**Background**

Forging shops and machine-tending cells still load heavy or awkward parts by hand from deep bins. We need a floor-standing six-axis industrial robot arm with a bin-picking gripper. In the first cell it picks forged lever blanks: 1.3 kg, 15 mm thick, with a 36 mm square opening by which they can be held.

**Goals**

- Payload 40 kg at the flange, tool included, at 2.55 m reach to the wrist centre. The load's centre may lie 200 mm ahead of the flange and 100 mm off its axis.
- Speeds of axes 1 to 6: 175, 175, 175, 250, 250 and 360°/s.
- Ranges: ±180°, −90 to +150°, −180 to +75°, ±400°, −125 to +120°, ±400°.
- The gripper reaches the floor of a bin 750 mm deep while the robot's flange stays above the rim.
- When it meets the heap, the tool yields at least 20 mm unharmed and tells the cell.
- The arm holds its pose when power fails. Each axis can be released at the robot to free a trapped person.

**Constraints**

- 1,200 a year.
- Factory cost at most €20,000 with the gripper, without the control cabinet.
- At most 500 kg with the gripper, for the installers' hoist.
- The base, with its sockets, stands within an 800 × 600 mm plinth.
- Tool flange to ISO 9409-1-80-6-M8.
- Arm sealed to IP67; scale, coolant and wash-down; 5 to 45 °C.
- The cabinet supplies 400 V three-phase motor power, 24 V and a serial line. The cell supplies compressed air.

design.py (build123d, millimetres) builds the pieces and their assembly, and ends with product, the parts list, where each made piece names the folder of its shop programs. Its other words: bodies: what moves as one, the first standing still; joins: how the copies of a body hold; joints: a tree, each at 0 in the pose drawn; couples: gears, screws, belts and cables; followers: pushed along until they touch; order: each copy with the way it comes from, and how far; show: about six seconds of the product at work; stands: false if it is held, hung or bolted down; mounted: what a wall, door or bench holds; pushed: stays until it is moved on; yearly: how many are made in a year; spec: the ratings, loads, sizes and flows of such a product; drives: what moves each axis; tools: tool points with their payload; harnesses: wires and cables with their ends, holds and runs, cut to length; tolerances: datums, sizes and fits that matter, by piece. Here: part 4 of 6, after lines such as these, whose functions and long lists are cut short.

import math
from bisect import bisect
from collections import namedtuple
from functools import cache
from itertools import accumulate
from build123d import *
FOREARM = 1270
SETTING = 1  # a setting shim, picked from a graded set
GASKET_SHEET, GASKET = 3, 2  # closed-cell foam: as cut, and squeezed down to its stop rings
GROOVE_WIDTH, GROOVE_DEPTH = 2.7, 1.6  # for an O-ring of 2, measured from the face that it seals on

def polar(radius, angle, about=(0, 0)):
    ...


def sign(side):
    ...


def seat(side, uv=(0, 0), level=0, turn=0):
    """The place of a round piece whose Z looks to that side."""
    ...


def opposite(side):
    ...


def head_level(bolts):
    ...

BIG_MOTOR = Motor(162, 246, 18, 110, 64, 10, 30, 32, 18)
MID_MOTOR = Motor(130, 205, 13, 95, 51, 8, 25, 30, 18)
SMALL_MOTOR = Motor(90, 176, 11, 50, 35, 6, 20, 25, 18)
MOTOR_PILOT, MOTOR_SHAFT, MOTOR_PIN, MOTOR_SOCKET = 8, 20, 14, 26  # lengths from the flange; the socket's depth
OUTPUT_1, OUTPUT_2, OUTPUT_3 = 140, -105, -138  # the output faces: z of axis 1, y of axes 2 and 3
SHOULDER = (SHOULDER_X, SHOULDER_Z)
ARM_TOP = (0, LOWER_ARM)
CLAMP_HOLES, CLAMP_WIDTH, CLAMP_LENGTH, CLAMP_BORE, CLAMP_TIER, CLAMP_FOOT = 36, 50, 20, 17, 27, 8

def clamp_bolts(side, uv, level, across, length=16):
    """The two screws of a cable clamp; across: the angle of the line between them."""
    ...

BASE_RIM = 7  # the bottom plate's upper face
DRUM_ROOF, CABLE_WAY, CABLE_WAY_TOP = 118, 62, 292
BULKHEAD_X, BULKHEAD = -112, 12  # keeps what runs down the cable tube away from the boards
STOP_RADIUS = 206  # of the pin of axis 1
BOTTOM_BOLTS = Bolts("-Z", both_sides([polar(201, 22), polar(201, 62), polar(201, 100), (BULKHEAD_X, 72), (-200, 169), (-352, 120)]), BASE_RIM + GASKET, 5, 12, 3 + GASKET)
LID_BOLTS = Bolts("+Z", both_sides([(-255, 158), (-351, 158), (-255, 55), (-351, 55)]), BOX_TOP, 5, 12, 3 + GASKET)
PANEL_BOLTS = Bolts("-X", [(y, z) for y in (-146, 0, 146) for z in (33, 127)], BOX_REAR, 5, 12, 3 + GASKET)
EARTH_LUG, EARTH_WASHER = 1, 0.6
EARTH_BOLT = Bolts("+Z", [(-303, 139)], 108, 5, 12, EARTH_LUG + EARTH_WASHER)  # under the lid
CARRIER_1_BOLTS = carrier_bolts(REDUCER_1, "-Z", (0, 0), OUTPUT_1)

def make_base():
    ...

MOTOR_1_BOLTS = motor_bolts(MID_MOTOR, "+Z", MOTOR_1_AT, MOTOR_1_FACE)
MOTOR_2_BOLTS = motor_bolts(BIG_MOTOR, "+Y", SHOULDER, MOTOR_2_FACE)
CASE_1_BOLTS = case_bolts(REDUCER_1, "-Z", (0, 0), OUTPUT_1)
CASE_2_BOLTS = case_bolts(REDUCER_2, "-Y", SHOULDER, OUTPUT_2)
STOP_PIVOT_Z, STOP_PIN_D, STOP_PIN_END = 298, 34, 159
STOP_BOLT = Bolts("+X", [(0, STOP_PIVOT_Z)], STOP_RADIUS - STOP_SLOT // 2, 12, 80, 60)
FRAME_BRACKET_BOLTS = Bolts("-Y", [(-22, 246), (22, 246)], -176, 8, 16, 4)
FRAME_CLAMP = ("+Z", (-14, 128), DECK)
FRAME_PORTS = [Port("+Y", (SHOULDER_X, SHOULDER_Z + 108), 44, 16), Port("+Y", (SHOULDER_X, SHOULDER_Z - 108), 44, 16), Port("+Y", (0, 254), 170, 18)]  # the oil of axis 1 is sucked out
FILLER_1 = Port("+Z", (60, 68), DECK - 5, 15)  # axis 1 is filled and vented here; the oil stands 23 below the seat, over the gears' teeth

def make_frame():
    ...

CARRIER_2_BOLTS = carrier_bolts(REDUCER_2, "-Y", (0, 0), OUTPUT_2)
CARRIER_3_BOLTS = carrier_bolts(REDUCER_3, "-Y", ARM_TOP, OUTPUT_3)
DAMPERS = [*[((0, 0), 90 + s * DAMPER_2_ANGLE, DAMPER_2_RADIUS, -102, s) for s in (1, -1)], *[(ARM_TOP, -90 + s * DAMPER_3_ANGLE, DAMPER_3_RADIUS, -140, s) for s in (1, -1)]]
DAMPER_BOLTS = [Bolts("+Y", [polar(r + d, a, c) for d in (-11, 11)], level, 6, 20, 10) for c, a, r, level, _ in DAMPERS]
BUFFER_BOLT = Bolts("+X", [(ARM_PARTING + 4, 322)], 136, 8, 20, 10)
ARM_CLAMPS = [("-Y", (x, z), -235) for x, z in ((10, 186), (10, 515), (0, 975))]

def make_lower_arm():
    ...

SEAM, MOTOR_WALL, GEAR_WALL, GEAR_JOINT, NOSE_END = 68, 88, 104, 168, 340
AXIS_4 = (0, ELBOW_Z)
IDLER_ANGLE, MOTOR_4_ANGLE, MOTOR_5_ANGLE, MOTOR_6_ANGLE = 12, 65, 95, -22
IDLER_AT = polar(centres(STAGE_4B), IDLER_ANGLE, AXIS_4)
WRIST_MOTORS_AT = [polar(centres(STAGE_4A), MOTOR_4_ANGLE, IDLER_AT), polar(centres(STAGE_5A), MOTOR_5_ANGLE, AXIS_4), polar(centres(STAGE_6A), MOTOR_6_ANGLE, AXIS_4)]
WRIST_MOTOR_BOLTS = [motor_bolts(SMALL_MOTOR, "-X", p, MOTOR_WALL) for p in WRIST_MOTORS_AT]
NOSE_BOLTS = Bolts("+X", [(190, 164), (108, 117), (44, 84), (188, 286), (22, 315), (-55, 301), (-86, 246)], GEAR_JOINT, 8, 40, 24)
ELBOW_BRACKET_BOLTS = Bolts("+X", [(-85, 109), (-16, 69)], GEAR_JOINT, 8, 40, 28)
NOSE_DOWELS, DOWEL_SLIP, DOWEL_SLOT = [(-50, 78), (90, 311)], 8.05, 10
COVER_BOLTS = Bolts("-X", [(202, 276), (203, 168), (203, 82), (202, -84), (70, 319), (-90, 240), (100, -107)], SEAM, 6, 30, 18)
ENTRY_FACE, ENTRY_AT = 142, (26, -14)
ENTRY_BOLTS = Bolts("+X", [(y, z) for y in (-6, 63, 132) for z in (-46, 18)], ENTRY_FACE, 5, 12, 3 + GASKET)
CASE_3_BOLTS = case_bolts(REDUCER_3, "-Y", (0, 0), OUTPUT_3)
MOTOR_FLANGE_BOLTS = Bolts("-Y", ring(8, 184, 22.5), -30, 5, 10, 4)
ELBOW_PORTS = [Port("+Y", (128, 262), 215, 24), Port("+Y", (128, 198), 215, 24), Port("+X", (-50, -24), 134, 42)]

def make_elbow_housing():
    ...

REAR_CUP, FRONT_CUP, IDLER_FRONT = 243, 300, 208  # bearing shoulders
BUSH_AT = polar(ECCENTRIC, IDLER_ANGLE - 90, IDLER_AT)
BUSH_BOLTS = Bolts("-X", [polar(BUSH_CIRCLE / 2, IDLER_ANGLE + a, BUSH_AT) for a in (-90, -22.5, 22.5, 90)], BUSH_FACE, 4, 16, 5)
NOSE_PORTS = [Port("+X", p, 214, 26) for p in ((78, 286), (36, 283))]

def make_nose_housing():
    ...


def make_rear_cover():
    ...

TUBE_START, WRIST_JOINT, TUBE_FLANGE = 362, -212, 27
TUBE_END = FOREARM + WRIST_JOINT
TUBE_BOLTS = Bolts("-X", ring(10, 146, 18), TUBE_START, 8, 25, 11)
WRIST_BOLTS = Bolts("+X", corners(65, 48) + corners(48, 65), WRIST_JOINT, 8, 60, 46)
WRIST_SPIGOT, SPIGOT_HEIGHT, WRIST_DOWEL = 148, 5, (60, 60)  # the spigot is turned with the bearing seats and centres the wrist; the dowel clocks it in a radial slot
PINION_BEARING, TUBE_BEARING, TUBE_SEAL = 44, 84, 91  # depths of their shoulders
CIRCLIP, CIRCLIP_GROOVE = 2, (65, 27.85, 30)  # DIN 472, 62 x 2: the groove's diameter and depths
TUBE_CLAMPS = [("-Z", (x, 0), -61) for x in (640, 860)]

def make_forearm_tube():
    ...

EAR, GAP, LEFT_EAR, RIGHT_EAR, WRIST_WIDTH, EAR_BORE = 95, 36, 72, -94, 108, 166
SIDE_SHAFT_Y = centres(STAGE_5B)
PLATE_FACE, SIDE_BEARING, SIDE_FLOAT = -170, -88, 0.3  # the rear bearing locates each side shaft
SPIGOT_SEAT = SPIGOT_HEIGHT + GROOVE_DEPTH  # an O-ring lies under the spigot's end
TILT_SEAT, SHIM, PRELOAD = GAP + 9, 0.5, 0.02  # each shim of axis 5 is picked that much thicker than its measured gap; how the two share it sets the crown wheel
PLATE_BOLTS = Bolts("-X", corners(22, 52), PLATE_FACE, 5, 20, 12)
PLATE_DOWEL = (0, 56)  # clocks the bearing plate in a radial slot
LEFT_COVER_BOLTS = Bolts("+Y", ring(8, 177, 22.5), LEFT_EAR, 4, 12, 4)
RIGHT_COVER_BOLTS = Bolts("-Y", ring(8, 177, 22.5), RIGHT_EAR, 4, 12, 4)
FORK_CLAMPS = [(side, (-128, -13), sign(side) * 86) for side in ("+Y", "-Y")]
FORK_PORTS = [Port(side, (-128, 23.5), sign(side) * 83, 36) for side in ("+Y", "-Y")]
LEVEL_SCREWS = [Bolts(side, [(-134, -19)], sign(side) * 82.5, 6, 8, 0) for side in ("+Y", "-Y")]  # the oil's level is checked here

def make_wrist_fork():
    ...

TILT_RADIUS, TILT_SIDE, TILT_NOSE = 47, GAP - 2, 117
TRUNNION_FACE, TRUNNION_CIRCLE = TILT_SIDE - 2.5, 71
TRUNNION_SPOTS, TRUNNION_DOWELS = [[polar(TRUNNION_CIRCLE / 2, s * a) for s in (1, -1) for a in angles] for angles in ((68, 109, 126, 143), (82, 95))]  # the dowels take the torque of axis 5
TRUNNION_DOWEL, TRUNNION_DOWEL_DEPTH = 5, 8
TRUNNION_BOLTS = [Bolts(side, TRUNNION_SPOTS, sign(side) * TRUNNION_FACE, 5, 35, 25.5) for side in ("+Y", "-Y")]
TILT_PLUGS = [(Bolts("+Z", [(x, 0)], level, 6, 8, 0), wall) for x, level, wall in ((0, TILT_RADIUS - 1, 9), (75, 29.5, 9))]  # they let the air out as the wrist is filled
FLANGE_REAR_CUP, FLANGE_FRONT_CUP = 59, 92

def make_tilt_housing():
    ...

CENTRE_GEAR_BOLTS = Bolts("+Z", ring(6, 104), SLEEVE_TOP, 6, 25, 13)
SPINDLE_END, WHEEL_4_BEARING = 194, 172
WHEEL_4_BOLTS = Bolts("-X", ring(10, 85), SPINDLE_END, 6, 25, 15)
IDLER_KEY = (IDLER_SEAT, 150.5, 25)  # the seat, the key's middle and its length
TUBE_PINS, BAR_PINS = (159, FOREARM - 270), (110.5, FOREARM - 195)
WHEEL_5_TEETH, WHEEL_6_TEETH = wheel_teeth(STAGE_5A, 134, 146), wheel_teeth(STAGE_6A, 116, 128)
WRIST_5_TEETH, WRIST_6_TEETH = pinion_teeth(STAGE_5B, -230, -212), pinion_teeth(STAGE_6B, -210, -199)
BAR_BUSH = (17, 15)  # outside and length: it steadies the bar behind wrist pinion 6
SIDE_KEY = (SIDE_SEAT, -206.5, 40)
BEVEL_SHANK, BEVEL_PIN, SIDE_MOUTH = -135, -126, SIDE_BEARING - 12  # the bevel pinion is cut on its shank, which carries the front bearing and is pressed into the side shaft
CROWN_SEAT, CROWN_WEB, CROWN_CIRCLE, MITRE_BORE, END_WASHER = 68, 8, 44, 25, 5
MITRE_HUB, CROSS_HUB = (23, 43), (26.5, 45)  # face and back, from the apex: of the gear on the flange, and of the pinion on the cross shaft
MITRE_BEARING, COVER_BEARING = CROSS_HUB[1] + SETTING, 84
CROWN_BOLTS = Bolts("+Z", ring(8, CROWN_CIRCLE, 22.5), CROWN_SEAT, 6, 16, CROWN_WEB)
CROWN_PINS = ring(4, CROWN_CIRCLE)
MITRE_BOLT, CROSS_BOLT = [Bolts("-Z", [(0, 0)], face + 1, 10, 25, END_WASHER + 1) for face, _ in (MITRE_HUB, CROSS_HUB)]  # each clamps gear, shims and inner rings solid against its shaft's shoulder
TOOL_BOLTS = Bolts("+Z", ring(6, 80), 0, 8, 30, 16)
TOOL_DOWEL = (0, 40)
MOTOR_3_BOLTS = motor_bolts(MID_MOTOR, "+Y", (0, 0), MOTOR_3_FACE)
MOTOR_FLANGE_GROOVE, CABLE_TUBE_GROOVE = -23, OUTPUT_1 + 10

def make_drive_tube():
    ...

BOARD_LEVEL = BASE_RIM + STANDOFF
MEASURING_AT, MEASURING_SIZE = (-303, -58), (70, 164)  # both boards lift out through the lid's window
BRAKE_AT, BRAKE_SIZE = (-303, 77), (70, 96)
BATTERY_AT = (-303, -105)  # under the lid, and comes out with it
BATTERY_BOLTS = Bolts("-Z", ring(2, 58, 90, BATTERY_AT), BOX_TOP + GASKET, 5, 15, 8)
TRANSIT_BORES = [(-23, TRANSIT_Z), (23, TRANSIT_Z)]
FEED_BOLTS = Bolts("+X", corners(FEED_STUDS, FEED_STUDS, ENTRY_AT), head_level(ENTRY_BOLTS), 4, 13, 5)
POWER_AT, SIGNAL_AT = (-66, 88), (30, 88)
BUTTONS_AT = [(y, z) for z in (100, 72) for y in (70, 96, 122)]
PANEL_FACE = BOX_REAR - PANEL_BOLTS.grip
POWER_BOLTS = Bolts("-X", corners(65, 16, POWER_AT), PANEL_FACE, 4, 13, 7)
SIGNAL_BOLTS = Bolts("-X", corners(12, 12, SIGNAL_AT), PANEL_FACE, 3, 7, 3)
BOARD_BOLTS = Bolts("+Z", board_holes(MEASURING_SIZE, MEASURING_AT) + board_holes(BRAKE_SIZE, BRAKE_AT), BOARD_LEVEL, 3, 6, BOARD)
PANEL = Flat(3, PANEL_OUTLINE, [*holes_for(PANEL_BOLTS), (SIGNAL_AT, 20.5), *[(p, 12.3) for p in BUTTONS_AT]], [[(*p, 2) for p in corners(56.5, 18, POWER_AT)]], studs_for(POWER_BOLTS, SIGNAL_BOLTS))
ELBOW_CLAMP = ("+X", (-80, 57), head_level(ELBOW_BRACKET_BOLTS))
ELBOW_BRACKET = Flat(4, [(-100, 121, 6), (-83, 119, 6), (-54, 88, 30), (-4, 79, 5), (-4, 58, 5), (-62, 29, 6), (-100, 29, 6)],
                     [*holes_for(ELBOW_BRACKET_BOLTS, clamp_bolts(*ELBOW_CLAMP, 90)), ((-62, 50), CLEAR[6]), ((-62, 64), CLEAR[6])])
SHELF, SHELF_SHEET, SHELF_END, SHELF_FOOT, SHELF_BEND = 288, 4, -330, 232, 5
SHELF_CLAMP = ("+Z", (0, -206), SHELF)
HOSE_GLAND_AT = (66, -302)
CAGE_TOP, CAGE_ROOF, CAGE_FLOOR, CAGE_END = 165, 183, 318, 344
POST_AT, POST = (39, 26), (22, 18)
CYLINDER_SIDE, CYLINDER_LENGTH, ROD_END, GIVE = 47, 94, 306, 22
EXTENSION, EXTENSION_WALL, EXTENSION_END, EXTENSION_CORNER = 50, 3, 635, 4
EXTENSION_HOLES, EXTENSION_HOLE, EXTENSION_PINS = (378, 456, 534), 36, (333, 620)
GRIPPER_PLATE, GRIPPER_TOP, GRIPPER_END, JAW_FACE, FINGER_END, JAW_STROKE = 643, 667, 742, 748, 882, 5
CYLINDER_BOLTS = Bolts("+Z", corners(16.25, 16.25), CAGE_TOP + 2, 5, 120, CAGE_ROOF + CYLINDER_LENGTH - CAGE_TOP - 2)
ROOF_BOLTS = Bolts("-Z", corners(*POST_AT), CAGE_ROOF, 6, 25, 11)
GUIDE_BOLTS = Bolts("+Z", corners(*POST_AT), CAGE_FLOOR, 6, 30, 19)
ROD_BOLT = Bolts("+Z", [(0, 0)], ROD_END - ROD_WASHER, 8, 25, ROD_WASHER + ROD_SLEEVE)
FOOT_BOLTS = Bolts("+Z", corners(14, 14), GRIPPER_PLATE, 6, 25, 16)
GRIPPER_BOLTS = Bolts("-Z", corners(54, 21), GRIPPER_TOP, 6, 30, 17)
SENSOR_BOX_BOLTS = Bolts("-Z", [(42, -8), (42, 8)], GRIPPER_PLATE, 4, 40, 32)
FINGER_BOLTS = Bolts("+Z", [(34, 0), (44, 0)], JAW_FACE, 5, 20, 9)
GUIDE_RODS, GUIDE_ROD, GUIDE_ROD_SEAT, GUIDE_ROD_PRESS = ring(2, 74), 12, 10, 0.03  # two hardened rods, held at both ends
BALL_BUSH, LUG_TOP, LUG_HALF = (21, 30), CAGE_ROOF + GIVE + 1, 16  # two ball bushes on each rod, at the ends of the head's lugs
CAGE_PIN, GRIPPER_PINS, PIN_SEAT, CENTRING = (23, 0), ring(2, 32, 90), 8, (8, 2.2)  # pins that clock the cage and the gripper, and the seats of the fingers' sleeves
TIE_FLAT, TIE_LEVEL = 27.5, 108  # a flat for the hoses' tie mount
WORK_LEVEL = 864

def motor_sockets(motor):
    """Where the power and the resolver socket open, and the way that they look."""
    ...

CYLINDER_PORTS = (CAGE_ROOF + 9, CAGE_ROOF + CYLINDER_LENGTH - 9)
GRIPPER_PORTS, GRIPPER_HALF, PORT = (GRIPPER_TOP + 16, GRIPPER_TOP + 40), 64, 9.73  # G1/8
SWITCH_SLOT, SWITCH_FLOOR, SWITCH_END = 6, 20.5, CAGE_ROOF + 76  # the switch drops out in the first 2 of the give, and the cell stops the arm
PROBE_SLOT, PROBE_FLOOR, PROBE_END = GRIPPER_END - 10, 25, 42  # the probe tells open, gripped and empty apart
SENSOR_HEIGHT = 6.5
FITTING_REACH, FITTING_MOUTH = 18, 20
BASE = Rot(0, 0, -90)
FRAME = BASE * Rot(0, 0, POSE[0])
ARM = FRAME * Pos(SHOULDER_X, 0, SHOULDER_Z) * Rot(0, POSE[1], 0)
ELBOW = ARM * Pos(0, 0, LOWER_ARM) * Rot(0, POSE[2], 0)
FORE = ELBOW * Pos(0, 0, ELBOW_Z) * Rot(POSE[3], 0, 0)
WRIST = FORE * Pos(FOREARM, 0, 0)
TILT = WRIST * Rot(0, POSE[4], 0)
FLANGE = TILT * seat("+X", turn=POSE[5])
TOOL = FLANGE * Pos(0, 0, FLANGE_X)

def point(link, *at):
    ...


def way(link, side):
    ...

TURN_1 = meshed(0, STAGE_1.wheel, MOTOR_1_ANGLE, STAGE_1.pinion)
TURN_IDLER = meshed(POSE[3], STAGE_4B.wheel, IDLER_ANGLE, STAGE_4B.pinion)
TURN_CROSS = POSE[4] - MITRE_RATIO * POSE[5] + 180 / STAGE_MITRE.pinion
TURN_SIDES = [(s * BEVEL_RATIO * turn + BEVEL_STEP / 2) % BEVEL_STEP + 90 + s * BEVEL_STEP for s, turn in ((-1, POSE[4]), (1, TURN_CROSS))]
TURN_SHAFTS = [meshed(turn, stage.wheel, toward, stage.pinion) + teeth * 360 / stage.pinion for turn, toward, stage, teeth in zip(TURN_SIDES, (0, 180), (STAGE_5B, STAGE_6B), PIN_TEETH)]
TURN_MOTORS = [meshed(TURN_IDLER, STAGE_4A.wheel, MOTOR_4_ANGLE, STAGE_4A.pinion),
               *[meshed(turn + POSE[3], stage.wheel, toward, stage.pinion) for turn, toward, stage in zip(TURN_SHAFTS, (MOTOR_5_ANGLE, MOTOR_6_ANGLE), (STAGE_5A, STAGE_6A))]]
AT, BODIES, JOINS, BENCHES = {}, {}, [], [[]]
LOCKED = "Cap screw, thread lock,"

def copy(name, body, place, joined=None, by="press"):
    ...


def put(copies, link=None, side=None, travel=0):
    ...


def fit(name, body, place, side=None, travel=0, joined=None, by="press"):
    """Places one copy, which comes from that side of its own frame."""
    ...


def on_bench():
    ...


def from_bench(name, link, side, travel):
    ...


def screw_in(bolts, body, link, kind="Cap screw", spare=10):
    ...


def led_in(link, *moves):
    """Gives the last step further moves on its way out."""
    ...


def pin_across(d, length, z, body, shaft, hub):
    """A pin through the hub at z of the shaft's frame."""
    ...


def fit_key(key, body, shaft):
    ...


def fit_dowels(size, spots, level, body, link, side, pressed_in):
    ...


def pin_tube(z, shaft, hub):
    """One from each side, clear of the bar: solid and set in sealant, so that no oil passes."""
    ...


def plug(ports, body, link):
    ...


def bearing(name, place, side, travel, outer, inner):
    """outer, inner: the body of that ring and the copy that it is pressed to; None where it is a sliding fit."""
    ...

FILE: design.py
def fit_motor(axis, kind, motor, body, link, bolts, pinion, turn=0, sockets=0):
    """A motor with its O-ring and pinion; turn: of the pinion; sockets: of the motor on its flange."""
    middle = [sum(p[k] for p in bolts.spots) / 4 for k in (0, 1)]
    place, shaft = link * seat(bolts.side, middle, bolts.level, sockets), link * seat(opposite(bolts.side), middle, bolts.level, turn)
    on_bench()
    parts = put([*[copy(f"{kind} motor {part}", body, place) for part in ("housing", "stator", "brake", "resolver", "cover")], copy(f"{kind} motor rotor", f"rotor {axis}", shaft * Rot(180, 0, 0))])
    fit(f"O-ring {motor.pilot - 4}x2", body, place * Pos(0, 0, -4.15), "-Z", 30)
    gear = fit(pinion, f"rotor {axis}", shaft, "+Z", 40, parts[-1])
    pin_across(6, 24 if motor is SMALL_MOTOR else 30, MOTOR_PIN, f"rotor {axis}", shaft, gear)
    from_bench(f"motor {axis}", link, bolts.side, 160)
    screw_in(bolts, body, link)
    return {"place": place, "motor": motor, "housing": parts[0], "stator": parts[1], "cover": parts[4], "rotor": parts[-1]}


def fit_nuts(bolts, body, link, side, level):
    put([copy(f"Lock nut M{bolts.size}", body, link * seat(side, p, level)) for p in bolts.spots], link, side, 10)


def fit_studs(bolts, plate, body="base", link=BASE):
    put([copy(f"Press-in stud M{bolts.size}", body, link * seat(bolts.side, p, bolts.level), plate) for p in bolts.spots], link, opposite(bolts.side), 25)


def fit_clamp(name, body, link, where, across, sheet=0):
    """On a sheet its screws go through into nuts."""
    place, bolts = link * seat(*where, across + (90 if where[0][1] == "Y" else 0)), clamp_bolts(*where, across, 16 + sheet)
    label = fit(name, body, place, "+Z", 30)
    screw_in(bolts, body, link)
    if sheet:
        fit_nuts(bolts, body, link, opposite(bolts.side), bolts.level - sheet)
    return label, place


def fit_gasket(name, body, link, bolts, travel=40):
    """With a stop ring pushed into each of its holes."""
    on_bench()
    foam = fit(name, body, link * seat("+" + bolts.side[1], level=bolts.level + (sign(bolts.side) * GASKET - GASKET_SHEET) / 2))
    put([copy(f"Gasket stop ring M{bolts.size}", body, link * seat(bolts.side, p, bolts.level), foam) for p in bolts.spots], link, bolts.side, 10)
    from_bench(name.lower(), link, bolts.side, travel)


def begin_plate(name, body, link, bolts):
    """Lays its gasket, and takes a plate of 3 to the bench."""
    fit_gasket(name + " gasket", body, link, bolts)
    on_bench()
    return fit(name, body, link * seat("+" + bolts.side[1], level=min(bolts.level + sign(bolts.side) * GASKET, head_level(bolts))))


def close_plate(name, body, link, bolts, travel=50):
    from_bench(name, link, bolts.side, travel)
    return screw_in(bolts, body, link, "Button screw")[-1]


def pot(harness, body, place, joined=None):
    """Resin, cast round the spread leads in a split mould."""
    label = fit(f"{harness} harness potting", body, place, joined=joined)
    BENCHES[-1][-1]["in_place"] = "poured"
    return label


# axis 1
fit("Base", "base", BASE)
fit("Cable tube", "base", BASE, "+Z", 60, "Base-1")
fit("O-ring 66x2", "base", BASE * Pos(0, 0, CABLE_TUBE_GROOVE), "+Z", 160)
on_bench()
fit("Frame", "frame", FRAME)
fit("Shaft seal 70x90", "frame", FRAME * seat("-Z", level=288), "+Z", 130, "Frame-1")
on_bench()
put([copy("Reducer 1 case", "frame", FRAME * Pos(0, 0, OUTPUT_1)), copy("Reducer 1 carrier", "base", BASE * Pos(0, 0, OUTPUT_1)), copy("Reducer 1 input sleeve", "centre gear", FRAME)])
fit("O-ring 268x3", "frame", FRAME * Pos(0, 0, CASE_1_BOLTS.level + 8), "+Z", 60)
fit("Centre gear", "centre gear", FRAME, "+Z", 30)
screw_in(CENTRE_GEAR_BOLTS, "centre gear", FRAME, LOCKED)
from_bench("reducer 1", FRAME, "-Z", 120)
screw_in(CASE_1_BOLTS, "frame", FRAME)
on_bench()
fit("Stop pin", "stop pin", FRAME * Pos(STOP_RADIUS, 0, STOP_PIVOT_Z))
fit("Pivot sleeve", "frame", FRAME * seat("+X", STOP_BOLT.spots[0], STOP_BOLT.level), "+Z", 40)
from_bench("stop pin", FRAME, "-Z", 80)
screw_in(STOP_BOLT, "frame", FRAME, LOCKED)
from_bench("frame", FRAME, "+Z", 200)
screw_in(CARRIER_1_BOLTS, "base", BASE)
for side, level in (("+Z", CABLE_WAY_TOP), ("-Z", DRUM_ROOF)):
    fit("Cable bush", "base", BASE * seat(side, level=level), "+Z", 40, "Cable tube-1")
MOTORS = {1: fit_motor(1, "Main", MID_MOTOR, "frame", FRAME, MOTOR_1_BOLTS, "Pinion 1", -TURN_1, 90)}

# axis 2
put([copy("Reducer 2 case", "frame", FRAME * seat("+Y", SHOULDER, OUTPUT_2)), copy("Reducer 2 carrier", "lower arm", ARM * seat("+Y", level=OUTPUT_2)),
     copy("Reducer 2 O-ring", "frame", FRAME * seat("+Y", SHOULDER, CASE_2_BOLTS.level + 8))], FRAME, "-Y", 130)
screw_in(CASE_2_BOLTS, "frame", FRAME)
MOTORS[2] = fit_motor(2, "Shoulder", BIG_MOTOR, "frame", FRAME, MOTOR_2_BOLTS, "Reducer 2 input gear", 0, -90)
plug([*FRAME_PORTS, FILLER_1], "frame", FRAME)
on_bench()
fit("Lower arm", "lower arm", ARM)
for (centre, angle, radius, level, _), bolts in zip(DAMPERS, DAMPER_BOLTS):
    fit("Damper", "lower arm", ARM * seat("+Y", polar(radius, angle, centre), level, 90 - angle), "+Z", 50)
    screw_in(bolts, "lower arm", ARM)
fit("Arm buffer", "lower arm", ARM * seat("+X", BUFFER_BOLT.spots[0], BUFFER_BOLT.level), "+Z", 30)
screw_in(BUFFER_BOLT, "lower arm", ARM)
from_bench("lower arm", ARM, "-Y", 80)
screw_in(CARRIER_2_BOLTS, "lower arm", ARM)

# axis 4 and the long shafts, on the bench
SHAFT = FORE * seat("+X")
IDLER = ELBOW * seat("+X", IDLER_AT, 0, TURN_IDLER)

SHAFT_5, SHAFT_6 = [FORE * seat("+X", turn=turn) for turn in TURN_SHAFTS]
on_bench()
fit("Nose housing", "elbow", ELBOW)
bearing("32920", SHAFT * Pos(0, 0, FRONT_CUP), "+Z", 60, ("elbow", "Nose housing-1"), ("forearm", "Spindle-1"))
fit("Shaft seal 125x150", "elbow", ELBOW * seat("-X", AXIS_4, NOSE_END - 1), "-Z", 30, "Nose housing-1")
on_bench()
fit("Forearm tube", "forearm", FORE)
fit("Spindle", "forearm", SHAFT, "-Z", 30)
screw_in(TUBE_BOLTS, "forearm", FORE, LOCKED)
from_bench("forearm", FORE, "+X", 180)
bearing("32920", FORE * seat("-X", level=REAR_CUP), "+Z", 100, ("elbow", "Nose housing-1"), ("forearm", "Spindle-1"))
fit("Locknut", "forearm", SHAFT * Pos(0, 0, REAR_CUP - 43), "-Z", 70)
on_bench()  # under a press
fit("Idler bush", "elbow", ELBOW * seat("+X", BUSH_AT, 0, IDLER_ANGLE))
_, IDLER_RING = bearing("NJ202", IDLER * Pos(0, 0, IDLER_FRONT - 11), "-Z", 30, ("elbow", "Idler bush-1"), ("idler", None))
from_bench("idler bush", ELBOW, "-X", 60)
screw_in(BUSH_BOLTS, "elbow", ELBOW, LOCKED)
fit("Wheel 4", "forearm", SHAFT, "-Z", 50)
screw_in(WHEEL_4_BOLTS, "forearm", FORE, LOCKED)
fit("Shaft seal 25x40", "forearm", FORE * seat("-X", level=SPINDLE_END), "+Z", 40, "Wheel 4-1")
fit("Shaft seal 25x40", "forearm", FORE * seat("+X", level=TUBE_END - TUBE_SEAL), "+Z", 110, "Forearm tube-1")
bearing("6005", SHAFT * Pos(0, 0, WHEEL_4_BEARING), "-Z", 30, ("forearm", "Wheel 4-1"), ("shaft 5", None))
bearing("6005", SHAFT * Pos(0, 0, TUBE_END - TUBE_BEARING), "+Z", 100, ("forearm", "Forearm tube-1"), ("shaft 5", None))
on_bench()  # under a press, with the shaft's front end on the anvil
fit("Idler shaft", "idler", IDLER, joined=IDLER_RING, by="glue")  # anaerobic retaining compound keeps the ring from creeping
fit_key(IDLER_KEY, "idler", IDLER)
fit("Idler wheel", "idler", IDLER, "-Z", 80, "Idler shaft-1")
bearing("6002", IDLER * Pos(0, 0, GEAR_WALL - 9), "-Z", 30, ("elbow", None), ("idler", "Idler shaft-1"))
from_bench("idler", ELBOW, "-X", 60)
on_bench()
fit("Drive tube", "shaft 5", SHAFT_5)
fit("Wrist pinion 5", "shaft 5", SHAFT_5 * Pos(0, 0, FOREARM), "+Z", 50, "Drive tube-1")
pin_tube(TUBE_PINS[1], SHAFT_5, "Wrist pinion 5-1")
fit("Bar bush", "shaft 5", SHAFT_5 * Pos(0, 0, FOREARM + WRIST_5_TEETH.end - BAR_BUSH[1]), "+Z", 30, "Wrist pinion 5-1")
bearing("6007", SHAFT * Pos(0, 0, TUBE_END - PINION_BEARING), "+Z", 50, ("forearm", None), ("shaft 5", "Wrist pinion 5-1"))
from_bench("drive tube", FORE, "+X", 950)
fit("Circlip", "forearm", SHAFT * Pos(0, 0, TUBE_END - CIRCLIP_GROOVE[2]), "+Z", 40)
fit("Wheel 5", "shaft 5", SHAFT_5, "-Z", 90, "Drive tube-1")
pin_tube(TUBE_PINS[0], SHAFT_5, "Wheel 5-1")
fit("Shaft seal 15x25", "shaft 5", SHAFT_5 * Pos(0, 0, WHEEL_5_TEETH.start + 0.5), "-Z", 20, "Wheel 5-1")
on_bench()
fit("Drive bar", "shaft 6", SHAFT_6)
pin_across(4, 20, BAR_PINS[1], "shaft 6", SHAFT_6, fit("Wrist pinion 6", "shaft 6", SHAFT_6 * Pos(0, 0, FOREARM), "+Z", 50, "Drive bar-1"))
from_bench("drive bar", FORE, "+X", 1000)
pin_across(4, 30, BAR_PINS[0], "shaft 6", SHAFT_6, fit("Wheel 6", "shaft 6", SHAFT_6, "-Z", 50, "Drive bar-1"))
fit("Dowel pin 8x20", "forearm", WRIST * seat("+X", WRIST_DOWEL, WRIST_JOINT - 10), "+Z", 30, "Forearm tube-1")
on_bench()
fit("Elbow housing", "elbow", ELBOW)
put([copy("Dowel pin 8x20", "elbow", ELBOW * seat("+X", p, GEAR_JOINT - 10), "Elbow housing-1") for p in NOSE_DOWELS], ELBOW, "+X", 30)
bearing("6002", SHAFT_6 * Pos(0, 0, GEAR_WALL - 9), "+Z", 90, ("elbow", "Elbow housing-1"), ("shaft 6", None))
from_bench("elbow housing", ELBOW, "-X", 100)
screw_in(NOSE_BOLTS, "elbow", ELBOW)
fit("Elbow bracket", "elbow", ELBOW * seat("+X", level=head_level(NOSE_BOLTS)), "-Y", 100)
screw_in(ELBOW_BRACKET_BOLTS, "elbow", ELBOW)
for axis, bolts, turn in zip((4, 5, 6), WRIST_MOTOR_BOLTS, TURN_MOTORS):
    MOTORS[axis] = fit_motor(axis, "Wrist", SMALL_MOTOR, "elbow", ELBOW, bolts, f"Pinion {axis}", turn)

# axis 3
on_bench()
fit("Motor flange", "elbow", ELBOW * seat("+Y"))
fit("O-ring 166x2", "elbow", ELBOW * seat("+Y", level=MOTOR_FLANGE_GROOVE), "+Z", 30)
from_bench("motor flange", ELBOW, "-Y", 130)
screw_in(MOTOR_FLANGE_BOLTS, "elbow", ELBOW, LOCKED)
put([copy("Reducer 3 case", "elbow", ELBOW * seat("+Y", level=OUTPUT_3)), copy("Reducer 3 carrier", "lower arm", ARM * seat("+Y", ARM_TOP, OUTPUT_3)),
     copy("Reducer 3 O-ring", "elbow", ELBOW * seat("+Y", level=CASE_3_BOLTS.level + 8))], ELBOW, "-Y", 110)
screw_in(CASE_3_BOLTS, "elbow", ELBOW)
MOTORS[3] = fit_motor(3, "Main", MID_MOTOR, "elbow", ELBOW, MOTOR_3_BOLTS, "Reducer 3 input gear", 0, -90)
plug(ELBOW_PORTS + NOSE_PORTS, "elbow", ELBOW)
from_bench("upper arm", ELBOW, "+Y", 80)
screw_in(CARRIER_3_BOLTS, "lower arm", ARM)

# the wrist, on the bench
CROSS = WRIST * seat("+Y", turn=TURN_CROSS)
SIDES = [WRIST * seat("+X", (s * SIDE_SHAFT_Y, 0), 0, turn) for s, turn in zip((-1, 1), TURN_SIDES)]


def shim(bore, body, shaft, z, side, travel):
    fit(f"Setting shim {bore}", body, shaft * Pos(0, 0, z), side, travel)


def begin_trunnion(name, side):
    """Takes a trunnion to the bench and presses its bearing on, with its flange on the anvil."""
    on_bench()
    trunnion = fit(name, "tilt", TILT * seat(side))
    bearing("71816", WRIST * seat(side, level=sign(side) * TILT_SEAT), "-Z", 40, ("forearm", "Wrist fork-1"), ("tilt", trunnion))


def clamp_gear(bolt, body, shaft):
    fit("Shaft end washer", body, shaft * Pos(0, 0, head_level(bolt)), "-Z", 80)
    screw_in(bolt, body, shaft, LOCKED)


on_bench()
fit("Wrist fork", "forearm", WRIST)
fit("Dowel pin 6x16", "forearm", WRIST * seat("-X", PLATE_DOWEL, PLATE_FACE + 8), "+Z", 60, "Wrist fork-1")
on_bench()  # under a press
fit("Bearing plate", "forearm", WRIST * seat("+X"))
bearing("6002", SHAFT_6 * Pos(0, 0, FOREARM + PLATE_FACE - 18), "-Z", 30, ("forearm", "Bearing plate-1"), ("shaft 6", None))
for axis, side in zip((5, 6), SIDES):
    body_name, shaft = f"side shaft {axis}", f"Side shaft {axis}-1"
    bearing("6203", side * Pos(0, 0, PLATE_FACE - 12), "+Z", 30, ("forearm", "Bearing plate-1"), (body_name, shaft))
    on_bench()
    pinion = fit("Bevel pinion", body_name, side * Rot(180, 0, 0))
    bearing("NJ203", side * Pos(0, 0, SIDE_MOUTH), "-Z", 60, ("forearm", None), (body_name, pinion))
    pin_across(6, 30, BEVEL_PIN, body_name, side, fit(f"Side shaft {axis}", body_name, side, "-Z", 50, pinion))
    shim(17, body_name, side, PLATE_FACE, "-Z", 70)
    from_bench(body_name, WRIST, "+X", 80)
    fit_key(SIDE_KEY, body_name, side)
    fit(f"Side gear {axis}", body_name, side, "-Z", 60, shaft)
from_bench("bearing plate", WRIST, "-X", 170)
screw_in(PLATE_BOLTS, "forearm", WRIST, LOCKED)
on_bench()
fit("Tilt housing", "tilt", TILT)
bearing("32006", FLANGE * Pos(0, 0, FLANGE_FRONT_CUP), "+Z", 40, ("tilt", "Tilt housing-1"), ("flange", "Tool flange-1"))
fit("Shaft seal 40x62", "tilt", TILT * seat("-X", level=TILT_NOSE), "-Z", 20, "Tilt housing-1")
fit("Tool flange", "flange", FLANGE, "+Z", 110)
fit("Bearing spacer", "flange", FLANGE, "-Z", 150)
shim(25, "flange", FLANGE, FLANGE_REAR_CUP, "-Z", 120)
bearing("32005", TILT * seat("-X", level=FLANGE_REAR_CUP), "+Z", 120, ("tilt", "Tilt housing-1"), ("flange", "Tool flange-1"))
shim(25, "flange", FLANGE, MITRE_HUB[1], "-Z", 110)
put([copy("Key", "flange", FLANGE * Rot(0, 0, turn)) for turn in (0, 180)], FLANGE, "-Z", 100)
fit("Mitre gear", "flange", FLANGE, "-Z", 28, "Tool flange-1")
led_in(TILT, (0, 90, 0))
clamp_gear(MITRE_BOLT, "flange", FLANGE)
for bolts, _ in TILT_PLUGS:
    screw_in(bolts, "tilt", TILT, "Sealing screw")
fit("End cap", "tilt", TILT * seat("-X", level=-33), "+Z", 30, "Tilt housing-1")
from_bench("tilt housing", WRIST, "+X", 170)
for side in ("+Y", "-Y"):
    fit("Shaft seal 80x95", "forearm", WRIST * seat(side, level=sign(side) * (GAP + 1)), "+Z", 80, "Wrist fork-1")
    fit("Bearing shim", "forearm", WRIST * seat(side, level=sign(side) * (TILT_SEAT - SHIM)), "+Z", 70)
begin_trunnion("Drive trunnion", "-Y")
from_bench("drive trunnion", WRIST, "-Y", 80)  # the fork is warmed by 50 K, so that the outer rings slide in
fit_dowels("5x24", TRUNNION_DOWELS, TRUNNION_DOWEL_DEPTH - TRUNNION_FACE, "tilt", TILT, "-Y", "Drive trunnion-1")
begin_trunnion("Hollow trunnion", "+Y")
bearing("NJ1005", CROSS * Pos(0, 0, MITRE_BEARING), "+Z", 30, ("tilt", "Hollow trunnion-1"), ("cross shaft", "Cross shaft-1"))
shim(25, "cross shaft", CROSS, MITRE_BEARING + 12, "+Z", 20)
fit("Cross shaft", "cross shaft", CROSS, "+Z", 50)
shim(25, "cross shaft", CROSS, CROSS_HUB[1], "-Z", 40)
fit("Mitre pinion", "cross shaft", CROSS, "-Z", 30, "Cross shaft-1")
clamp_gear(CROSS_BOLT, "cross shaft", CROSS)
from_bench("cross shaft", WRIST, "+Y", 80)
for bolts in TRUNNION_BOLTS:
    screw_in(bolts, "tilt", TILT, LOCKED)
for body_name, shaft, hub in (("tilt", TILT * seat("-Y"), "Drive trunnion-1"), ("cross shaft", CROSS, "Cross shaft-1")):
    fit("Crown wheel", body_name, shaft * Pos(0, 0, SIDE_SHAFT_Y), "+Z", 60)
    put([copy("Spring pin 6x16", body_name, shaft * Pos(*p, CROWN_SEAT - CROWN_WEB), hub) for p in CROWN_PINS], shaft, "+Z", 45)
    screw_in(CROWN_BOLTS, body_name, shaft, LOCKED)
shim(25, "cross shaft", CROSS, COVER_BEARING - SETTING, "+Z", 30)
bearing("6005", CROSS * Pos(0, 0, COVER_BEARING), "+Z", 30, ("forearm", None), ("cross shaft", "Cross shaft-1"))
for name, bolts in (("Left wrist cover", LEFT_COVER_BOLTS), ("Right wrist cover", RIGHT_COVER_BOLTS)):
    on_bench()
    fit(name, "forearm", WRIST * seat(bolts.side))
    fit("O-ring 162x2", "forearm", WRIST * seat(bolts.side, level=bolts.level - sign(bolts.side) * 3.65), "-Z", 20)
    from_bench(name.lower(), WRIST, bolts.side, 50)
    screw_in(bolts, "forearm", WRIST)
plug(FORK_PORTS, "forearm", WRIST)
for bolts in LEVEL_SCREWS:
    screw_in(bolts, "forearm", WRIST, "Sealing screw")
fit("O-ring 142x2", "forearm", WRIST * seat("+X", level=WRIST_JOINT + SPIGOT_SEAT - GROOVE_DEPTH / 2), "-Z", 30)
from_bench("wrist", WRIST, "+X", 80)
for p in WRIST_BOLTS.spots:  # laid into their pockets, and tightened with an angled key
    screw_in(WRIST_BOLTS._replace(spots=[p]), "forearm", WRIST, spare=1)
    led_in(WRIST, (0, *p))

# the motor harnesses are drawn in with their plugs on, while the base stands on a trestle, open below; what closes round them comes after
fit("Frame bracket", "frame", FRAME, "-Y", 60)
screw_in(FRAME_BRACKET_BOLTS, "frame", FRAME, LOCKED)
TIE_MOUNT = ELBOW * seat("+Y", (-40, WRIST_MOTORS_AT[2][1]), WRIST_MOTORS_AT[2][0] + SMALL_MOTOR.square / 2)
fit("Tie mount", "elbow", TIE_MOUNT, "+Z", 30, MOTORS[6]["housing"], "glue")
FEED, GLAND = ELBOW * seat("+X", ENTRY_AT, FEED_BOLTS.level), FRAME * seat("+Z", HOSE_GLAND_AT, SHELF)
fit_studs(FEED_BOLTS, begin_plate("Entry plate", "elbow", ELBOW, ENTRY_BOLTS), "elbow", ELBOW)
DRAWN_IN_AFTER = close_plate("entry plate", "elbow", ELBOW, ENTRY_BOLTS)
POTTINGS = [BASE * seat("+X", p, BULKHEAD_X) for p in TRANSIT_BORES]
for name, place in zip(("Arm", "Frame"), POTTINGS):
    pot(name, "base", place, "Cable transit-1")
fit("Cable transit", "base", BASE * Pos(BULKHEAD_X, 0, 0), "-X", 60, "Base-1")
led_in(BASE, (0, 0, -90))
ENTRY_POTTING = pot("Arm", "elbow", FEED)
for turn in (0, 180):
    fit("Feed-through half", "elbow", FEED * Rot(0, 0, turn), "+Z", 35, ENTRY_POTTING, "glue")
fit_nuts(FEED_BOLTS, "elbow", ELBOW, "+X", head_level(FEED_BOLTS))
CLAMPS = {"frame": fit_clamp("Small twin clamp", "frame", FRAME, FRAME_CLAMP, 0)}
CLAMPS["shelf"] = fit_clamp("Cable clamp", "frame", FRAME, SHELF_CLAMP, 0, SHELF_SHEET)
for k, where in enumerate(ARM_CLAMPS):
    CLAMPS[f"arm {k + 1}"] = fit_clamp("Twin cable clamp", "lower arm", ARM, where, 0)
CLAMPS["elbow"] = fit_clamp("Twin cable clamp", "elbow", ELBOW, ELBOW_CLAMP, 90, ELBOW_BRACKET.thickness)
CLAMPS["tube"] = fit_clamp("Hose clamp", "forearm", FORE, TUBE_CLAMPS[1], 90)
CLAMPS["wrist"] = fit_clamp("Hose clamp", "forearm", WRIST, FORK_CLAMPS[0], 90)

# boards and covers
begin_plate("Bottom plate", "base", BASE, BOTTOM_BOLTS)  # it stays on: boards and plugs are reached through the lid and the connector plate
put([copy("Standoff", "base", BASE * seat("+Z", p, BASE_RIM), "Bottom plate-1") for p in BOARD_BOLTS.spots], BASE, "-Z", 20)
close_plate("bottom plate", "base", BASE, BOTTOM_BOLTS, 80)
fit("Measuring board", "base", BASE * seat("+Z", MEASURING_AT, BOARD_LEVEL), "+Z", 150)
fit("Brake board", "base", BASE * seat("+Z", BRAKE_AT, BOARD_LEVEL), "+Z", 150)
BOARDS_IN = screw_in(BOARD_BOLTS, "base", BASE)[-1]
fit("Earth lock washer", "base", BASE * seat("+Z", EARTH_BOLT.spots[0], EARTH_BOLT.level + EARTH_LUG), "+Z", 50)
screw_in(EARTH_BOLT, "base", BASE, "Earth screw", 40)
begin_plate("Connector plate", "base", BASE, PANEL_BOLTS)
for name, at, bolts in (("Power socket", POWER_AT, POWER_BOLTS), ("Signal socket", SIGNAL_AT, SIGNAL_BOLTS)):
    fit_studs(bolts, "Connector plate-1")
    fit(name, "base", BASE * seat("-X", at, PANEL_FACE), "+Z", 40)
    fit_nuts(bolts, "base", BASE, bolts.side, head_level(bolts))
put([copy("Brake button", "base", BASE * seat("-X", p, PANEL_FACE)) for p in BUTTONS_AT], BASE, "-X", 40)
put([copy("Button nut", "base", BASE * seat("+X", p, PANEL_FACE + PANEL.thickness)) for p in BUTTONS_AT], BASE, "+X", 25)
close_plate("connector plate", "base", BASE, PANEL_BOLTS)
fit("Hose gland", "frame", GLAND, "+Z", 20)
LAID_AFTER = fit("Gland nut", "frame", GLAND * seat("-Z", level=-SHELF_SHEET), "+Z", 20)
fit("Hub seal", "elbow", ELBOW, "-X", 250, "Elbow housing-1", "glue")
fit_gasket("Rear cover gasket", "elbow", ELBOW, COVER_BOLTS, 250)
fit("Rear cover", "elbow", ELBOW, "-X", 300)
screw_in(COVER_BOLTS, "elbow", ELBOW)
fit_studs(BATTERY_BOLTS, begin_plate("Base lid", "base", BASE, LID_BOLTS))
fit("Backup battery", "base", BASE * seat("-Z", BATTERY_AT, BATTERY_BOLTS.level), "+Z", 40)
fit_nuts(BATTERY_BOLTS, "base", BASE, "-Z", head_level(BATTERY_BOLTS))
close_plate("base lid", "base", BASE, LID_BOLTS)

# the tool
fit("Dowel pin 8x20", "flange", TOOL * seat("+Z", TOOL_DOWEL, -11), "+Z", 30, "Tool flange-1")
fit("Tool adapter", "flange", TOOL, "+Z", 30)
screw_in(TOOL_BOLTS, "flange", TOOL)
fit("Tie mount", "flange", TOOL * seat("+Y", (0, TIE_LEVEL), TIE_FLAT), "+Z", 30, "Tool adapter-1", "glue")
fit("Spring pin 4x20", "flange", TOOL * seat("+Z", CAGE_PIN, CYLINDER_BOLTS.level - PIN_SEAT), "+Z", 20, "Tool adapter-1")
on_bench()
fit("Cage plate", "flange", TOOL)
put([copy("Guide rod", "flange", TOOL * Pos(*p), "Cage plate-1") for p in GUIDE_RODS], TOOL, "+Z", 20)
put([copy("Cage post", "flange", TOOL * Pos(*p)) for p in ROOF_BOLTS.spots], TOOL, "+Z", 20)
screw_in(ROOF_BOLTS, "flange", TOOL)
from_bench("cage", TOOL, "+Z", 20)
put([copy("Tool cylinder", "flange", TOOL), copy("Tool cylinder rod", "extension", TOOL)], TOOL, "+Z", 150)
screw_in(CYLINDER_BOLTS, "flange", TOOL)
CYLINDER_FITTING, CYLINDER_VENT = [TOOL * seat("+Y", (0, z), CYLINDER_SIDE / 2) for z in CYLINDER_PORTS]
fit("Elbow fitting", "flange", CYLINDER_FITTING, "+Z", 40)
fit("Silencer", "flange", CYLINDER_VENT, "+Z", 40)
fit("Cylinder switch", "flange", TOOL, "-Y", 30, "Tool cylinder-1", "clamp")
fit("Washer M8", "extension", TOOL * Pos(0, 0, ROD_BOLT.level), "+Z", 30)
on_bench()
fit("Extension head", "extension", TOOL)
for side, z in (("-Z", LUG_TOP), ("+Z", CAGE_FLOOR - BALL_BUSH[1])):  # bonded while they stand on two setting rods
    put([copy("Ball bush", "extension", TOOL * Pos(*p, z), "Extension head-1", "glue") for p in GUIDE_RODS], TOOL, side, 60)
from_bench("extension head", TOOL, "+Z", 130)
fit("Rod sleeve", "extension", TOOL * Pos(0, 0, ROD_END), "+Z", 50)
screw_in(ROD_BOLT, "extension", TOOL, LOCKED)
fit("Extension tube", "extension", TOOL, "+Z", 40, "Extension head-1", "glue")


def pin_extension(z):
    put([copy("Spring pin 6x50", "extension", TOOL * seat("+Y", (x, z), -EXTENSION / 2), "Extension tube-1") for x in (-14, 14)], TOOL, "+Y", 60)


pin_extension(EXTENSION_PINS[0])
fit("Guide plate", "flange", TOOL, "+Z", 330)
JOINS += [[f"Guide rod-{k}", "Guide plate-1", "glue"] for k in (1, 2)]
screw_in(GUIDE_BOLTS, "flange", TOOL)
fit("Extension foot", "extension", TOOL, "+Z", 40, "Extension tube-1", "glue")
pin_extension(EXTENSION_PINS[1])
fit("Gripper plate", "extension", TOOL, "+Z", 20)
put([copy("Spring pin 6x40", "extension", TOOL * Pos(*p, GRIPPER_PLATE - PIN_SEAT), "Gripper plate-1") for p in GRIPPER_PINS], TOOL, "+Z", 40)
screw_in(FOOT_BOLTS, "extension", TOOL)
JAWS = {"left jaw": TOOL, "right jaw": TOOL * Rot(0, 0, 180)}
put([copy("Gripper body", "extension", TOOL), *[copy("Gripper jaw", name, place) for name, place in JAWS.items()]], TOOL, "+Z", 20)
for s in (1, -1):
    screw_in(GRIPPER_BOLTS._replace(spots=[p for p in GRIPPER_BOLTS.spots if s * p[0] > 0]), "extension", TOOL)
    led_in(TOOL, (s * 80, 0, 0))
fit("Sensor box", "extension", TOOL, "+X", 50)
screw_in(SENSOR_BOX_BOLTS, "extension", TOOL)
fit("Jaw probe", "extension", TOOL, "-Y", 30, "Gripper body-1", "clamp")
GRIPPER_FITTINGS = [TOOL * seat("+X", (y, GRIPPER_PORTS[1]), GRIPPER_HALF, -90) for y in (-9, 9)]
for place in GRIPPER_FITTINGS:
    fit("Elbow fitting", "extension", place, "+Z", 30)
for name, place in JAWS.items():
    put([copy("Centring sleeve", name, place * Pos(*p, JAW_FACE - CENTRING[1])) for p in FINGER_BOLTS.spots], place, "+Z", 10)
    fit("Finger", name, place, "+Z", 20)
    screw_in(FINGER_BOLTS, name, place, LOCKED)
fit("Workpiece", "extension", TOOL * Pos(0, 0, WORK_LEVEL), "+Z", 40)

# ---------------------------------------------------------------- wiring
# Rails, all from the control cabinet through the sockets of the base:
#   motor phases, 3 x 400 V from six drives: 19 A to motor 2, 7.5 A to motors 1 and 3, 2.5 A to motors 4 to 6, three times that at the peak; 1.27 N m/A, 385 V at 5000 rpm
#   RELEASE, 24 V 4 A from the cabinet's safety relay, through the brake board to all six brakes; the stop button cuts it, and the drives
#   +24V, 1 A through a release button to one brake; and 0.1 A to the measuring board, stepped down to 5 V 0.3 A and backed by the 7.2 V battery; each has its fuse on the board
# Motors, brakes and resolvers 1 and 2 hang on the frame harness, 3 to 6 on the arm harness; the measuring board reads the resolvers.
# The tool's three hoses and the cables of its sensor box and cylinder switch (24 V, 0.1 A) come from the valves and inputs of the cell.
MOTOR_AMPS, BRAKE_AMPS = (7.5, 19, 7.5, 2.5, 2.5, 2.5), (0.75, 1, 0.75, 0.5, 0.5, 0.5)
INSERT_FACE, PIN_PITCH = PANEL_FACE + 14, 6.5
# Axis 1 twists the leads through 180 degrees in the 200 to 300 of the cable tube: so each resolver pair is a thin cable of its own, which bears 950 degrees a metre
PAIR_D, PAIR_COLOURS = 2.1, (("white", "brown"), ("green", "yellow"), ("grey", "pink"))
TAILS = {"drive": (297, 282, 257, 267, 257, 250), "brake": (225, 215, 235, 230, 220, 215), "input": (195, 200, 200, 215, 210, 225),  # free lengths, by axis
         "motor": (335, 300, 240, 200, 285, 165), "resolver": (360, 335, 230, 235, 280, 230), "button": (65, 55, 60, 55, 45, 50)}


def terminal(on, by, link, at, out, row=None, **more):
    return {"on": on, "by": by, "at": point(link, *at), "out": way(link, out), **({"row": way(link, row)} if row else {}), **more}


def power_pins(column, row):
    return terminal("Power socket-1", "ferrule", BASE, (INSERT_FACE, POWER_AT[0] + 26 * column, POWER_AT[1] + 8 * row), "+X", "+Y", pitch=PIN_PITCH, after="@connector plate")


def clamped(key, tier=0):
    label, place = CLAMPS[key]
    return {"by": label, "at": point(place, 0, 0, CLAMP_BORE + tier * CLAMP_TIER), "along": way(place, "+Y")}


def through(label, place, level=0):
    return {"by": label, "at": point(place, 0, 0, level), "along": way(place, "+Z")}


def breakout(link, at, along, **more):
    return {"at": point(link, *at), "along": way(link, along), **more}


def led(link, *spots):
    return [point(link, *p) for p in spots]


def motor_harness(name, axes, holds, trunk, detours):
    """Phases, earth, brake pair and resolver pairs of each motor, from the base to its two plugs."""
    ends, wires, cables, runs = {}, [], [], [{"via": trunk, "cover": "sleeve"}]
    for k in axes:
        motor = MOTORS[k]
        (power, signal), out = motor_sockets(motor["motor"])
        on, plugs = motor["cover" if k > 3 else "housing"], ("M23 6" if k == 2 else "M17 6", "M12 8")
        ends.update({f"drive {k}": power_pins((k - 1) % 3 - 1.5, 1 if k < 4 else -1),
                     f"brake {k}": {"board": "Brake board-1", "ref": f"J{k + 2}", "keyed": "numbered sleeves", "after": BOARDS_IN},
                     f"input {k}": {"board": "Measuring board-1", "ref": f"J{k + 2}", "keyed": "numbered sleeves", "after": BOARDS_IN},
                     f"motor {k}": terminal(on, plugs[0], motor["place"], power, out, "+Y", keyed="numbered sleeves"),
                     f"resolver {k}": terminal(on, plugs[1], motor["place"], signal, out, "+Y", keyed="numbered sleeves")})
        size = f"{4 if k == 2 else 1.5 if k < 4 else 0.5} mm2 PTFE flex"
        wires += [[f"{phase}{k}", f"drive {k}.{pin + 1}", f"motor {k}.{pin + 1}", f"{size} {colour}", MOTOR_AMPS[k - 1]] for pin, (phase, colour) in enumerate(zip("UVW", ("brown", "black", "grey")))]
        wires += [["PE", f"drive {k}.4", f"motor {k}.4", f"{size} green-yellow"], [f"BRAKE{k}", f"brake {k}.1", f"motor {k}.5", "0.5 mm2 PTFE flex red", BRAKE_AMPS[k - 1]],
                  ["GND", f"brake {k}.2", f"motor {k}.6", "0.5 mm2 PTFE flex blue", BRAKE_AMPS[k - 1]]]
        for j, pair in enumerate((("EXC", "GND"), (f"SIN{k}", "REF"), (f"COS{k}", "REF"))):
            cores = [(net, 2 * j + n + 1, PAIR_COLOURS[j][n]) for n, net in enumerate(pair)] + [("GND", 7, "black")] * (j == 0)  # solder sleeves join the three screens to one drain wire
            cables.append({"kind": "2x0.08 screened PTFE robot cable", "d": PAIR_D, "from": f"input {k}", "to": f"resolver {k}", "cores": [[net, str(pin), str(pin), colour, 0.02] for net, pin, colour in cores]})
        runs += [{"via": [f"{tail} {k}", TAILS[tail][k - 1], "root"], **({"cover": "ties"} if tail == "drive" else {})} for tail in ("drive", "brake", "input")]
        runs += [{"via": ["fan", TAILS[tail][k - 1], *detours.get(k, []), f"{tail} {k}"], **({"cover": "sleeve"} if tail == "motor" else {})} for tail in ("motor", "resolver")]
    return {"name": name, "after": DRAWN_IN_AFTER, "ends": ends, "holds": holds, "runs": runs, "wires": wires, "cables": cables}


FRAME_HARNESS = motor_harness(
    "Frame harness", (1, 2), {"root": through("Frame harness potting-1", POTTINGS[1]), "fan": clamped("frame", 1)},
    ["root", 600, *led(BASE, (-30, 20, 50), (0, 14, 140), (0, 14, 270), (-8, 55, 335)), "fan"], {1: led(FRAME, (-70, 270, 400)), 2: led(FRAME, (-50, 270, 410))})
ARM_HARNESS = motor_harness(
    "Arm harness", (3, 4, 5, 6),
    {"root": through("Arm harness potting-1", POTTINGS[0]), **{key: clamped(key) for key in ("shelf", "arm 1", "arm 2", "arm 3", "elbow")},
     "entry": through("Arm harness potting-2", FEED), "fan": breakout(TIE_MOUNT, (0, 0, 12), "+Y", tie="Tie mount-1")},
    ["root", 640, *led(BASE, (-30, -20, 50), (0, -10, 140), (0, -10, 280), (0, -80, 345)),
     "shelf", 530, *led(FRAME, (10, -290, 335), (110, -310, 430), (175, -265, 560)), "arm 1", 340, "arm 2", 475,
     "arm 3", 500, *led(ELBOW, (30, -275, 10), (150, -225, 75)), "elbow", 250, *led(ELBOW, (235, 5, 50), (235, 30, -5)),
     "entry", 345, *led(ELBOW, (96, 55, 0), (92, 115, 50), (50, 140, 115)), "fan"], {})

BASE_LEADS = [
    {"name": "Brake supply", "after": LAID_AFTER, "ends": {"socket": power_pins(1.5, 0), "board": {"board": "Brake board-1", "ref": "J1"}}, "runs": [["socket", 130, "board"]],
     "wires": [[net, f"socket.{k + 1}", f"board.{k + 1}", f"0.75 mm2 {colour}", amps] for k, (net, colour, amps) in enumerate((("+24V", "red", 1), ("GND", "blue", 4), ("RELEASE", "orange", 4)))]},
    {"name": "Earth lead", "after": LAID_AFTER, "runs": [["socket", 200, "stud"]], "wires": [["PE", "socket.1", "stud.1", "4 mm2 flex green-yellow"]],
     "ends": {"socket": power_pins(1.5, -1), "stud": terminal("Base-1", "ring M5", BASE, (*EARTH_BOLT.spots[0], EARTH_BOLT.level), "-Y", "+Z")}},
    {"name": "Signal lead", "after": LAID_AFTER, "runs": [{"via": ["socket", 100, "board"], "cover": "twisted"}],
     "ends": {"socket": terminal("Signal socket-1", "solder", BASE, (PANEL_FACE + 12, *SIGNAL_AT), "+X", "+Y", pitch=3.5), "board": {"board": "Measuring board-1", "ref": "J1"}},
     "wires": [[net, f"socket.{k + 1}", f"board.{k + 1}", f"AWG24 {colour}", 0.1] for k, (net, colour) in enumerate((("+24V", "red"), ("GND", "blue"), ("A", "white"), ("B", "violet")))]},
    {"name": "Button leads", "after": LAID_AFTER, "holds": {"fork": breakout(BASE, (-305, 100, 72), (0.5, 0, -1))},
     "ends": {"board": {"board": "Brake board-1", "ref": "J2"}, **{f"button {k + 1}": terminal(f"Brake button-{k + 1}", "solder", BASE, (PANEL_FACE + 18, *p), "+X", "+Y", pitch=5) for k, p in enumerate(BUTTONS_AT)}},
     "runs": [["board", 55, "fork"], *[["fork", length, f"button {k + 1}"] for k, length in enumerate(TAILS["button"])]],
     "wires": [[net, f"board.{2 * k - 2 + pin}", f"button {k}.{pin}", f"AWG22 {colour}", 1] for k in range(1, 7) for pin, net, colour in ((1, "BUTTONS", "red"), (2, f"BRAKE{k}", "orange"))]},
    {"name": "Battery lead", "after": LAID_AFTER, "runs": [["battery", 200, "board"]],
     "ends": {"battery": terminal("Backup battery-1", "lead", BASE, (BATTERY_AT[0] + 20, BATTERY_AT[1] - 16, BATTERY_BOLTS.level - 22), "-Z", "+Y", pitch=3), "board": {"board": "Measuring board-1", "ref": "J2"}},
     "wires": [["BATTERY", "battery.1", "board.1", "AWG24 red", 0.02], ["GND", "battery.2", "board.2", "AWG24 black", 0.02]]}]
TOOL_HOSES = {
    "name": "Tool hoses",
    "ends": {"cell": {"by": "open", "body": "frame", "at": point(GLAND, 0, 0, -70), "out": way(FRAME, "+Z")},
             "cylinder": terminal("Elbow fitting-1", "fitting", CYLINDER_FITTING, (FITTING_MOUTH, 0, FITTING_REACH), "+X"),
             **{key: terminal(f"Elbow fitting-{k + 2}", "fitting", place, (FITTING_MOUTH, 0, FITTING_REACH), "+X") for k, (key, place) in enumerate(zip(("open", "shut"), GRIPPER_FITTINGS))},
             "sensor": terminal("Sensor box-1", "M8 4", TOOL, (54, 0, head_level(SENSOR_BOX_BOLTS)), "-Z"),
             "switch": terminal("Cylinder switch-1", "lead", TOOL, (SWITCH_SLOT, 1.5 - SWITCH_FLOOR - SENSOR_HEIGHT, SWITCH_END), "+Z")},
    "holds": {"foot": through("Hose gland-1", GLAND, 7), **{f"hose {key}": clamped(key, 1) for key in ("arm 1", "arm 2", "arm 3", "elbow")}, "tube": clamped("tube"), "wrist": clamped("wrist"),
              "neck": breakout(TOOL, (0, TIE_FLAT + 15, TIE_LEVEL), (1, 0, 0.9), tie="Tie mount-2"),
              "cage": breakout(TOOL, (POST_AT[0] + POST[0] / 2 + 10, POST_AT[1], 235), "+Z", tie="Cage post-1"), "stem": breakout(TOOL, (EXTENSION / 2 + 8.5, 0, 417), "+Z", tie="Extension tube-1"),
              "split": breakout(TOOL, (GRIPPER_HALF + FITTING_REACH + 6, 0, 630), "+Z")},
    "runs": [["cell", 79, "foot"],
             {"via": ["foot", 465, *led(FRAME, (90, -350, 420), (175, -345, 540)), "hose arm 1"], "cover": "dark grey sleeve"},
             {"via": ["hose arm 1", 336, "hose arm 2", 468, "hose arm 3", 500, *led(ELBOW, (40, -305, 0), (180, -240, 55)), "hose elbow"], "cover": "ties"},
             {"via": ["hose elbow", 960, *led(ELBOW, (275, 150, 45), (400, 265, 70), (565, 275, 115), (690, 175, 135)), "tube", 320, *led(WRIST, (-290, 60, -88), (-215, 102, -45)),
                      "wrist", 740, *led(WRIST, (-20, 165, -85), (90, 150, -115), (160, 50, -120), (160, -55, -135), (105, -100, -175), (55, -55, -205)), "neck", 160, "cage"], "cover": "white spiral"},
             {"via": ["cage", 225, "stem", 230, "split"], "cover": "white spiral"},
             ["cage", 200, *led(TOOL, (48, 58, 290), (8, 62, 280)), "cylinder"], ["stem", 175, "sensor"], ["split", 60, "open"], ["split", 60, "shut"],
             ["cage", 205, *led(TOOL, (64, 5, 285), (55, -42, 300), (14, -40, 296)), "switch"]],
    "cables": [*[{"kind": "PU hose 8x6 blue", "d": 8, "from": "cell", "to": to} for to in ("cylinder", "open", "shut")],
               {"kind": "4x0.25 robot cable white", "d": 4.8, "from": "cell", "to": "sensor", "amps": 0.1},
               {"kind": "3x0.1 robot cable grey", "d": 2.7, "from": "cell", "to": "switch", "amps": 0.1}]}
PROBE_LEAD = {
    "name": "Probe lead",
    "ends": {"probe": terminal("Jaw probe-1", "lead", TOOL, (PROBE_END, 1.5 - PROBE_FLOOR - SENSOR_HEIGHT, PROBE_SLOT + 1.5), "+X"),
             "box": terminal("Sensor box-1", "M8 4", TOOL, (54, -14, GRIPPER_PLATE - 16), "-Y")},
    "runs": [["probe", 205, *led(TOOL, (95, -32, 715), (100, -52, 665), (72, -70, 632)), "box"]],
    "cables": [{"kind": "4x0.08 cable grey", "d": 2.7, "from": "probe", "to": "box", "amps": 0.02}]}
HARNESSES = [FRAME_HARNESS, ARM_HARNESS, *BASE_LEADS, TOOL_HOSES, PROBE_LEAD]


if __name__ == "__main__":
    assembly = Compound(children=[
        AT["Base"][0] * make_base(),  # Base-1
        AT["Frame"][0] * make_frame(),  # Frame-1
        AT["Lower arm"][0] * make_lower_arm(),  # Lower arm-1
        AT["Elbow housing"][0] * make_elbow_housing(),  # Elbow housing-1
        AT["Nose housing"][0] * make_nose_housing(),  # Nose housing-1
        AT["Rear cover"][0] * make_rear_cover(),  # Rear cover-1
        AT["Forearm tube"][0] * make_forearm_tube(),  # Forearm tube-1
        AT["Wrist fork"][0] * make_wrist_fork(),  # Wrist fork-1
        AT["Tilt housing"][0] * make_tilt_housing(),  # Tilt housing-1
        AT["Drive tube"][0] * make_drive_tube(),  # Drive tube-1
